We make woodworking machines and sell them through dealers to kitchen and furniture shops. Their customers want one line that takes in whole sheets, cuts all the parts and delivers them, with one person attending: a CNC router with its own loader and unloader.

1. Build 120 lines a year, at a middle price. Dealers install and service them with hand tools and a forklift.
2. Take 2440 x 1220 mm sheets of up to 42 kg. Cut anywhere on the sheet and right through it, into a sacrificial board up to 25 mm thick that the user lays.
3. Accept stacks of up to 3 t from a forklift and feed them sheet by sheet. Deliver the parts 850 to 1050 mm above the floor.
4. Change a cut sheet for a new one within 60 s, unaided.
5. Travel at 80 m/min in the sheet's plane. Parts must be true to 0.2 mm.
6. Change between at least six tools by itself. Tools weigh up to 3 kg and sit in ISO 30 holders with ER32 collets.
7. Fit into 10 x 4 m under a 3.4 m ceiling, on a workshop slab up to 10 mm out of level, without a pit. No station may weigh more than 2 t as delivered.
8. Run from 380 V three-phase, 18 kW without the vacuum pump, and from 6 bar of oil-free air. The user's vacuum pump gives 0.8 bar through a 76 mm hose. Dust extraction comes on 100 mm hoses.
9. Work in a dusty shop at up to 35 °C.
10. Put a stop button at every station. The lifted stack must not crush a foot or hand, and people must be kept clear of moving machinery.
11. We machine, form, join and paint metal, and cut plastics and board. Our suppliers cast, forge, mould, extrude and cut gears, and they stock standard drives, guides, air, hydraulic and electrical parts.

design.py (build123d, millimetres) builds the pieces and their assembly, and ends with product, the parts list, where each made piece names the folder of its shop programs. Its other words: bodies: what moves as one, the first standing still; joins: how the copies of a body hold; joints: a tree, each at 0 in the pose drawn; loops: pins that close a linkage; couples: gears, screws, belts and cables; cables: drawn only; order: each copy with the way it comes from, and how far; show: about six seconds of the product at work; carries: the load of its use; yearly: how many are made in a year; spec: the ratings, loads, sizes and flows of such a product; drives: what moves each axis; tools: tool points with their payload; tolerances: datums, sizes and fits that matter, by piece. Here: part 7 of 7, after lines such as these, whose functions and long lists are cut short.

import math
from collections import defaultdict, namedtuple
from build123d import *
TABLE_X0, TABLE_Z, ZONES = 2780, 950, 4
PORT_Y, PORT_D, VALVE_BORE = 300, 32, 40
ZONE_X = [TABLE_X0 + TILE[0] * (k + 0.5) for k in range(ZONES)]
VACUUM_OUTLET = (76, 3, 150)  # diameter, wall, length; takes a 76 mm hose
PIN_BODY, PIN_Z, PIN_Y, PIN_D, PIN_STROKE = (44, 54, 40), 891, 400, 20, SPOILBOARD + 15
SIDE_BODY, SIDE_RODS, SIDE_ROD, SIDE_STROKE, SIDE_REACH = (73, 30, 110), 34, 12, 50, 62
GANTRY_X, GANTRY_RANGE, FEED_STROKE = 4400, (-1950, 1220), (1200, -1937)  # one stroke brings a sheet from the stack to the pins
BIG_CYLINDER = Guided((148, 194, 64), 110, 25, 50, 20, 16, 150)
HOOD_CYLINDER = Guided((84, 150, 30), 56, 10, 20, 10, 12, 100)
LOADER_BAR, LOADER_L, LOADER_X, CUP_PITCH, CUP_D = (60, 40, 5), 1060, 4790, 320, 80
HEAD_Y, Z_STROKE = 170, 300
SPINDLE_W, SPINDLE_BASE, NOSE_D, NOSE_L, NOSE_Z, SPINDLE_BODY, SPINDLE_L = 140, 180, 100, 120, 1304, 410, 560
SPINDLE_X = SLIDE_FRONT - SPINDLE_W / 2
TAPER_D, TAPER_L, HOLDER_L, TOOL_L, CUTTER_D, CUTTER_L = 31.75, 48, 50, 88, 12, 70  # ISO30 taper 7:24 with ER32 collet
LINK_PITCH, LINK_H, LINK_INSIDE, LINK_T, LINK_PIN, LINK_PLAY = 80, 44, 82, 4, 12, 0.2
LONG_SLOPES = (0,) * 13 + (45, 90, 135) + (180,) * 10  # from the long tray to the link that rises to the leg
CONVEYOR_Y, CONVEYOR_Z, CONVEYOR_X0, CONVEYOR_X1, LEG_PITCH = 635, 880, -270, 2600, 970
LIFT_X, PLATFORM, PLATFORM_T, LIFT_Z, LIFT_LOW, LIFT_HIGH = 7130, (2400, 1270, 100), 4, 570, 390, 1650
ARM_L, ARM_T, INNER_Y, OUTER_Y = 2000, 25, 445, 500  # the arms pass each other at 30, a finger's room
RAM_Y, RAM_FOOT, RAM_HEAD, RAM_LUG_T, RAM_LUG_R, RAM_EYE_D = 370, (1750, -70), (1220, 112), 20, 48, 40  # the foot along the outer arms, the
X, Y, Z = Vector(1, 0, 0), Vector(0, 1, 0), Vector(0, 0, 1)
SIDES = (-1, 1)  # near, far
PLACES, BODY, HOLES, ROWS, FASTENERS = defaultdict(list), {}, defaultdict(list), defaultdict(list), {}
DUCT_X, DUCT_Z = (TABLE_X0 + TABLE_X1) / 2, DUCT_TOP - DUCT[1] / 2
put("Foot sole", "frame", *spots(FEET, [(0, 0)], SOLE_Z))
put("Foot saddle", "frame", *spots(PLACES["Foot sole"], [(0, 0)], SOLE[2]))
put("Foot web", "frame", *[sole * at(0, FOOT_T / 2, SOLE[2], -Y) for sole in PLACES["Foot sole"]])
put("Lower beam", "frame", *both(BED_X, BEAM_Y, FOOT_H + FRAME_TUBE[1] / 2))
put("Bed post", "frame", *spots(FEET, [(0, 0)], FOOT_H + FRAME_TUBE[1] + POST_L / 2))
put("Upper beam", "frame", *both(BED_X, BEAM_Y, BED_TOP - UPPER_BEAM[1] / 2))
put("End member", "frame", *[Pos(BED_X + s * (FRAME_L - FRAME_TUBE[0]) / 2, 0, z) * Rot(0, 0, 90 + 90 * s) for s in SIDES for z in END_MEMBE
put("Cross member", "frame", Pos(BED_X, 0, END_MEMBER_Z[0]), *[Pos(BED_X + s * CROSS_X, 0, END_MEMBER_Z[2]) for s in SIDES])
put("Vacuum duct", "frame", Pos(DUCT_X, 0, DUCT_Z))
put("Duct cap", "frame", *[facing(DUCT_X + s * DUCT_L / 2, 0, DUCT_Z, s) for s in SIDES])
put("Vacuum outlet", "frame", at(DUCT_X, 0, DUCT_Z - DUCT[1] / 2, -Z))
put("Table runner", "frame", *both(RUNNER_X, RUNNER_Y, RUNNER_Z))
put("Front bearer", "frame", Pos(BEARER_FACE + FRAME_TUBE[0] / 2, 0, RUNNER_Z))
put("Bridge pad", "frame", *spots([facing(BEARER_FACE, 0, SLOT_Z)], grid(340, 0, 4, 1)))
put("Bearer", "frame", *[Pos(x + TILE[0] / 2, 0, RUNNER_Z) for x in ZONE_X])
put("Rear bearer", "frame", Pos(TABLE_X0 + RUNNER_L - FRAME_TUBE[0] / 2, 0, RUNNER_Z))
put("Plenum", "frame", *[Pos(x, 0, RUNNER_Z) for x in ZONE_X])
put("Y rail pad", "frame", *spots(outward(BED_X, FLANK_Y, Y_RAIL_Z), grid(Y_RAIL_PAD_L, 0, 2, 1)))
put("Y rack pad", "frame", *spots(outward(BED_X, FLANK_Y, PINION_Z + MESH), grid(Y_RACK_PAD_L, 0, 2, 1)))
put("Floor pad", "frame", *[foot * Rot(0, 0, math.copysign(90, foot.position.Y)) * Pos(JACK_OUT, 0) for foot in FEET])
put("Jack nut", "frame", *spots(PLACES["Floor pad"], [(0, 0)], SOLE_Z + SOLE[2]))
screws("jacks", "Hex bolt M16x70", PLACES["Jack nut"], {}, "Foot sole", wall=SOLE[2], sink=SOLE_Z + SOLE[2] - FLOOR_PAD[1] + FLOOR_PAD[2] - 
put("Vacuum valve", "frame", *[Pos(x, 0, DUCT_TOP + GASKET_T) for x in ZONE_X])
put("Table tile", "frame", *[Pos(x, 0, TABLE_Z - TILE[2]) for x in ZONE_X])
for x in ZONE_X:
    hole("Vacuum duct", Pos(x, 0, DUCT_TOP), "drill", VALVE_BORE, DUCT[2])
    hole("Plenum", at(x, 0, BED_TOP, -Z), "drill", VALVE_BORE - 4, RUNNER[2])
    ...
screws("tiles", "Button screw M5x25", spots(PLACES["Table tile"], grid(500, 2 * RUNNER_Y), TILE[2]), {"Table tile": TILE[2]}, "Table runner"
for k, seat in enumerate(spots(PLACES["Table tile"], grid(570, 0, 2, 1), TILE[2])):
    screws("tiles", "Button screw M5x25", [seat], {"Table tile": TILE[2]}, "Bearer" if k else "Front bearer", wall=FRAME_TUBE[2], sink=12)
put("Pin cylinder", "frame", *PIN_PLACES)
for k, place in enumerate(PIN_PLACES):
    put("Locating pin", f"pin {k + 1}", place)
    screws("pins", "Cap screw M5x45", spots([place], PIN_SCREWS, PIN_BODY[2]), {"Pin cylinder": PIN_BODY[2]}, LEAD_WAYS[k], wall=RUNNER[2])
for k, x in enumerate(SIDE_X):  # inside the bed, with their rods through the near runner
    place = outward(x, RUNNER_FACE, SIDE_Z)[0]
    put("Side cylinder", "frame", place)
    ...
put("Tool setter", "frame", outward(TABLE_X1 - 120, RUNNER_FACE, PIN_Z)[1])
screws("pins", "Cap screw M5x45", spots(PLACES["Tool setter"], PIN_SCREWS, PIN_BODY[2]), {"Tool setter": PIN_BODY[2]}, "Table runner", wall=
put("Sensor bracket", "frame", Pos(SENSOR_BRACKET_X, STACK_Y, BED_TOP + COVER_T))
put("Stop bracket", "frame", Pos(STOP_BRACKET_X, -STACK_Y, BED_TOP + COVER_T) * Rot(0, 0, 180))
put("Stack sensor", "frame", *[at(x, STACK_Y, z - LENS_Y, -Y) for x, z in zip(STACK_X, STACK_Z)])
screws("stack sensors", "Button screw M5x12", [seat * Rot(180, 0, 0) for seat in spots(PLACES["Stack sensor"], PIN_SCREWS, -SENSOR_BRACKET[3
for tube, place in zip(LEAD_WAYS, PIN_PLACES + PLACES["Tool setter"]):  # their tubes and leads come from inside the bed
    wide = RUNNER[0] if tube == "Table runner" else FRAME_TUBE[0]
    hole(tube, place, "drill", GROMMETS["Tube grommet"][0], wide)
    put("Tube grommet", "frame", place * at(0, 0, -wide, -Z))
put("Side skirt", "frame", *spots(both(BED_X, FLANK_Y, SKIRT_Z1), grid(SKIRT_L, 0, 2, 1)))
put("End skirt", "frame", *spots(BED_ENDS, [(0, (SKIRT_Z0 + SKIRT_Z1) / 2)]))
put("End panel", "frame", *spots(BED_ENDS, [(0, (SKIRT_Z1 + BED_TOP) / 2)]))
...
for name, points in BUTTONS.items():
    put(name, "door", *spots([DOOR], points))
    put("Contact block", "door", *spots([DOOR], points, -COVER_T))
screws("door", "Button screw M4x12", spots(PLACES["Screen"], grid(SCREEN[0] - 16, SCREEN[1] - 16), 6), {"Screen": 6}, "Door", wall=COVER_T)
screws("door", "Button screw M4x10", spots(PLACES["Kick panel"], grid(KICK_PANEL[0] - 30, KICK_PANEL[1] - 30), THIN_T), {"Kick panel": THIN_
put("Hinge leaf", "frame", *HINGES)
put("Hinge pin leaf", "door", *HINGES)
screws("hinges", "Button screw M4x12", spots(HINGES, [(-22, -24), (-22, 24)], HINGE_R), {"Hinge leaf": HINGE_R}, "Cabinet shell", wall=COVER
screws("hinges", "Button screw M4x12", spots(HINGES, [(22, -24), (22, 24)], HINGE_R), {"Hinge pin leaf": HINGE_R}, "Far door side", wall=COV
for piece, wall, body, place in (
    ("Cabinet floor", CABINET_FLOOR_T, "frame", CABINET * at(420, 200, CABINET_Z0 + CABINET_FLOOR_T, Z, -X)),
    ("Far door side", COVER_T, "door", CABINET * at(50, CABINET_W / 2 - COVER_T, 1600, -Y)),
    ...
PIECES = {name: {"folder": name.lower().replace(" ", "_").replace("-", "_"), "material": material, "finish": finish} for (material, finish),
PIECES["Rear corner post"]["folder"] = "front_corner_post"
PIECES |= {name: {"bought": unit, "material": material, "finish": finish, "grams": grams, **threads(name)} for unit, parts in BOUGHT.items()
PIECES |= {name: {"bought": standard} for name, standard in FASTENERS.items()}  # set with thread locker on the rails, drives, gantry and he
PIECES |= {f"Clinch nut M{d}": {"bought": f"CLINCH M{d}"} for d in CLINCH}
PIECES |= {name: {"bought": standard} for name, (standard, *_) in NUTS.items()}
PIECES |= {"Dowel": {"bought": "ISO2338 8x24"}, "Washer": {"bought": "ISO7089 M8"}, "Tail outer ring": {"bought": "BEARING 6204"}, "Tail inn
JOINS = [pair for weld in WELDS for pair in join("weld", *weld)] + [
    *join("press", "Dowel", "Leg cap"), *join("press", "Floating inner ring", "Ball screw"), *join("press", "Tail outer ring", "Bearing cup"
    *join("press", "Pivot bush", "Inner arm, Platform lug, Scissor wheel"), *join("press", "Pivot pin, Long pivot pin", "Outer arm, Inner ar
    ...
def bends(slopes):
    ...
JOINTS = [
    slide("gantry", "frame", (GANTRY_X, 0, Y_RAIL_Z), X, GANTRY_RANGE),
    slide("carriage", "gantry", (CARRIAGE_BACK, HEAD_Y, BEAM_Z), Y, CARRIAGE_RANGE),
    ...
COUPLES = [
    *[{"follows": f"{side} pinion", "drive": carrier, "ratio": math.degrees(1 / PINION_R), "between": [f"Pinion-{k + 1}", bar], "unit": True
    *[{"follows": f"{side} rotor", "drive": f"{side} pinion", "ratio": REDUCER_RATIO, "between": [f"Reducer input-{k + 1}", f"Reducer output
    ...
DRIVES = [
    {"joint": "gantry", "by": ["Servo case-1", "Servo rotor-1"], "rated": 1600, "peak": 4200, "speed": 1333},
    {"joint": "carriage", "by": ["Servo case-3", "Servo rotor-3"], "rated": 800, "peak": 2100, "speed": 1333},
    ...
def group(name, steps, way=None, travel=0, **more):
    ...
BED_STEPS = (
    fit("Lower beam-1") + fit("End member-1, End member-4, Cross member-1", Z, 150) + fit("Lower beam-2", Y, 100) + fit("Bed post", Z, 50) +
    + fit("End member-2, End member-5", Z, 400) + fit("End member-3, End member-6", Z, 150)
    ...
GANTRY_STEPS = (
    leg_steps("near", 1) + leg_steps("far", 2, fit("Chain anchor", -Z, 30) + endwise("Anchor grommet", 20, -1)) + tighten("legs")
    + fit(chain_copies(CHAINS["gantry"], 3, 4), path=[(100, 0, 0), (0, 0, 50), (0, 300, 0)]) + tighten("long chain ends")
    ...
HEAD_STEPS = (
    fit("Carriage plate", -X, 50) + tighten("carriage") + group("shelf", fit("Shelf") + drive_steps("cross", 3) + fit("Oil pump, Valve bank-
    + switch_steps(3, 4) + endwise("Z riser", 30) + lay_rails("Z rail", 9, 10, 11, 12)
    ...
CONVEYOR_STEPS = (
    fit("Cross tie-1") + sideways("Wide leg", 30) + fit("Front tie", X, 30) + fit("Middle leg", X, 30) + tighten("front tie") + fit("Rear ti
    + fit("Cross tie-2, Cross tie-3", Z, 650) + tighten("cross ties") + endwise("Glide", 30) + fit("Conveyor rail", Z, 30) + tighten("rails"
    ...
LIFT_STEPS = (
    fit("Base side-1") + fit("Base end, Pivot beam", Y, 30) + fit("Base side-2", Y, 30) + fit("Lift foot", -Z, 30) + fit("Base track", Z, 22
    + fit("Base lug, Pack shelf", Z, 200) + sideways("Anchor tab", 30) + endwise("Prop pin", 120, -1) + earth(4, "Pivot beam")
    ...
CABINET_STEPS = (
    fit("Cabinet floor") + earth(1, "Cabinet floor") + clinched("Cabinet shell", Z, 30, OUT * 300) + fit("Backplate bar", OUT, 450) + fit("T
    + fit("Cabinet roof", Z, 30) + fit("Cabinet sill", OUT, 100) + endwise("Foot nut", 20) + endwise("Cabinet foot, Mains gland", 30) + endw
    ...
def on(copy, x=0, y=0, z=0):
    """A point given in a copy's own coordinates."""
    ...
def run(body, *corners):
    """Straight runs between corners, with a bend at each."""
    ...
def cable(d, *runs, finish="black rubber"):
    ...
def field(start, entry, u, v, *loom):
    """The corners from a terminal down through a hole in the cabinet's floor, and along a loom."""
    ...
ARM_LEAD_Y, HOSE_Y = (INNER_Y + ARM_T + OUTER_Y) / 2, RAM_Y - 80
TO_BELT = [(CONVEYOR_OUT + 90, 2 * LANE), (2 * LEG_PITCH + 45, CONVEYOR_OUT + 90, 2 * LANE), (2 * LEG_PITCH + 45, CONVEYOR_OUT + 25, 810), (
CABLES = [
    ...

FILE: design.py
    *[cable(16, run("frame", on("Power pack-1", 75, s * 20, 60), on("Power pack-1", 170, s * 20, 60), on("Power pack-1", 170, s * 250, 60)),
            run("inner arms", *[(INNER * Pos(u, v, -s * y)).position for u, v, y in ((450, -20, INNER_Y - 9), (740, -20, INNER_Y - 9), (870, -80, HOSE_Y), (1080, -80, HOSE_Y))]),
            run("ram barrels", *[on(f"Ram barrel-{k + 1}", x, y, z) for x, y, z in ((220, 120, s * (HOSE_Y - RAM_Y)), (100, 120, s * (HOSE_Y - RAM_Y)), (100, 120, 0), (100, 62, 0))])) for k, s in enumerate(SIDES)],
    # Conveyor
    cable(10, run("frame", *field(("Contactor-2", 0), 2, 0, 0, *TO_BELT), (80, -520, 810), on("Belt motor-1", 30, 230, -100), on("Belt motor-1", 30, 124, -100))),
    cable(6, run("frame", *field(("Safety relay-1", 12), 2, -1, 0, *TO_BELT), (65, -540, 795), on("Stop station-1", 0, 85, 25), on("Stop station-1", 0, 19, 25))),
    cable(6, run("frame", on("Stop station-1", -35, 0, 25), (-65, -CONVEYOR_Y, 4), (-65, -420, 4), (5887, -420, 4), (5887, -670, 4), (5887, -670, 700), on("Stop station-3", -100, 0, 25), on("Stop station-3", -35, 0, 25))),  # on to the bed's near stop button
    cable(5, run("frame", *field(("Controller-1", 40), 2, 1, 0, *TO_BELT), on("Photocell-1", -300, -45, 20), on("Photocell-1", 0, -45, 20), on("Photocell-1", 0, -13, 20))),
]


def rolled(chain, links, count):
    slopes = []
    for k in range(count):
        whole, part = divmod(min(max(k - links, 0), len(chain.links) - 2), 1)
        slopes.append(chain.slopes[int(whole)] * (1 - part) + chain.slopes[int(whole) + 1] * part)
    return {f"{chain.name} {k + 1}": now - drawn for k, (now, drawn) in enumerate(zip(bends(slopes), bends(chain.slopes)))}


def show(*moves):
    pose, frames, rolling = defaultdict(float), [], {"gantry": (2 * LINK_PITCH, 24), "carriage": (-2 * LINK_PITCH, 8)}
    for seconds, goals in moves:
        axes = [axis for axis in rolling if axis in goals]
        cuts = {round((2 * LINK_PITCH * k - pose[axis]) / (goals[axis] - pose[axis]), 6) for axis in axes for k in range(-len(LONG_SLOPES), len(LONG_SLOPES))}
        cuts = [0, *sorted(cut for cut in cuts if 0 < cut < 1), 1]
        for before, cut in zip(cuts, cuts[1:]):
            move = {joint: pose[joint] + (goal - pose[joint]) * cut for joint, goal in goals.items()}
            for axis in axes:
                move |= rolled(CHAINS[axis], move[axis] / rolling[axis][0], rolling[axis][1])
            frames.append({"move": move, "seconds": seconds * (cut - before), "steady": bool(axes)})
        pose |= goals
    return frames


product = {
    "name": "CNC nesting router with loading lift and unloading conveyor",
    "yearly": 120,
    "pieces": PIECES,
    "bodies": {body: [copy for copy in BODY if BODY[copy] == body] for body in dict.fromkeys(BODY.values())},
    "joins": JOINS,
    "joints": JOINTS,
    "couples": COUPLES,
    "loops": [
        {"between": ["inner arms", "outer arms"], "at": tuple((INNER * Pos(ARM_L / 2, 0)).position), "axis": (0, 1, 0)},
        {"between": ["ram rods", "inner arms"], "at": tuple(RAM_HIGH), "axis": (0, 1, 0)},
        *[{"between": [f"{chain.name} {len(chain.links)}", body], "at": tuple(chain.end.position), "axis": tuple(chain.end.z_axis.direction)} for body, chain in CHAINS.items()],
    ],
    "tolerances": {"together": [["Leg cap", "Beam foot"]]},  # the dowels' holes are reamed through both, once the gantry is squared and bolted
    "drives": DRIVES,
    "tools": [
        {"on": "Cutter-1", "at": (SPINDLE_X, HEAD_Y, NOSE_Z - TOOL_L), "payload_kg": 3},
        {"on": "Loader bar-1", "at": (LOADER_X, 0, LOADER_Z), "payload_kg": 42},  # it lifts one edge of the sheet and drags the rest
        {"on": "Platform deck-1", "at": (LIFT_X, 0, LIFT_Z), "payload_kg": 3000},
    ],
    "carries": [{"on": ["Platform deck-1"], "newtons": 29400}],
    "cables": CABLES,
    "order": BED_STEPS + GANTRY_STEPS + HEAD_STEPS + group("conveyor", CONVEYOR_STEPS, -X, 600) + group("lift", LIFT_STEPS, X, 200) + group("cabinet", CABINET_STEPS, Y, 300),
    "show": show(
        (1.2, {"gantry": -600, "carriage": -600, "slide": TABLE_Z + 1 + TOOL_L - NOSE_Z, "spindle": 1440}),
        (0.9, {"gantry": 320, "spindle": 2880}),
        (0.8, {"carriage": 100, "spindle": 4320}),
        (1.2, {"slide": 0, "hood": HOOD_CYLINDER.stroke, "carousel": 180, "lift": TABLE_Z - LIFT_Z, "gantry": FEED_STROKE[0]}),
        (0.5, {"pusher": -BIG_CYLINDER.stroke, "loader": -BIG_CYLINDER.stroke, "carriage": 0}),
        (2.2, {"gantry": -1760, "drive roller": 1300}),
        (0.4, {"gantry": FEED_STROKE[1], "drive roller": 1440, **{f"pin {k}": PIN_STROKE for k in (1, 2, 3, 4)}}),
        (0.4, {"pusher": 0, "loader": 0}),
        (0.3, dict.fromkeys(("finger 1", "finger 2"), SIDE_STROKE)),
    ),
    "spec": {
        "grams": 2650000,
        "volts": 380,
        "watts": 18000,
        "flows": [{"of": "air", "bar": -0.8, "in": (ZONE_X[1], PORT_Y, TABLE_Z - 15), "out": (DUCT_X, 0, DUCT_Z - VACUUM_OUTLET[2]), "bore": 20}],  # the table's vacuum; its pump stands apart
    },
}
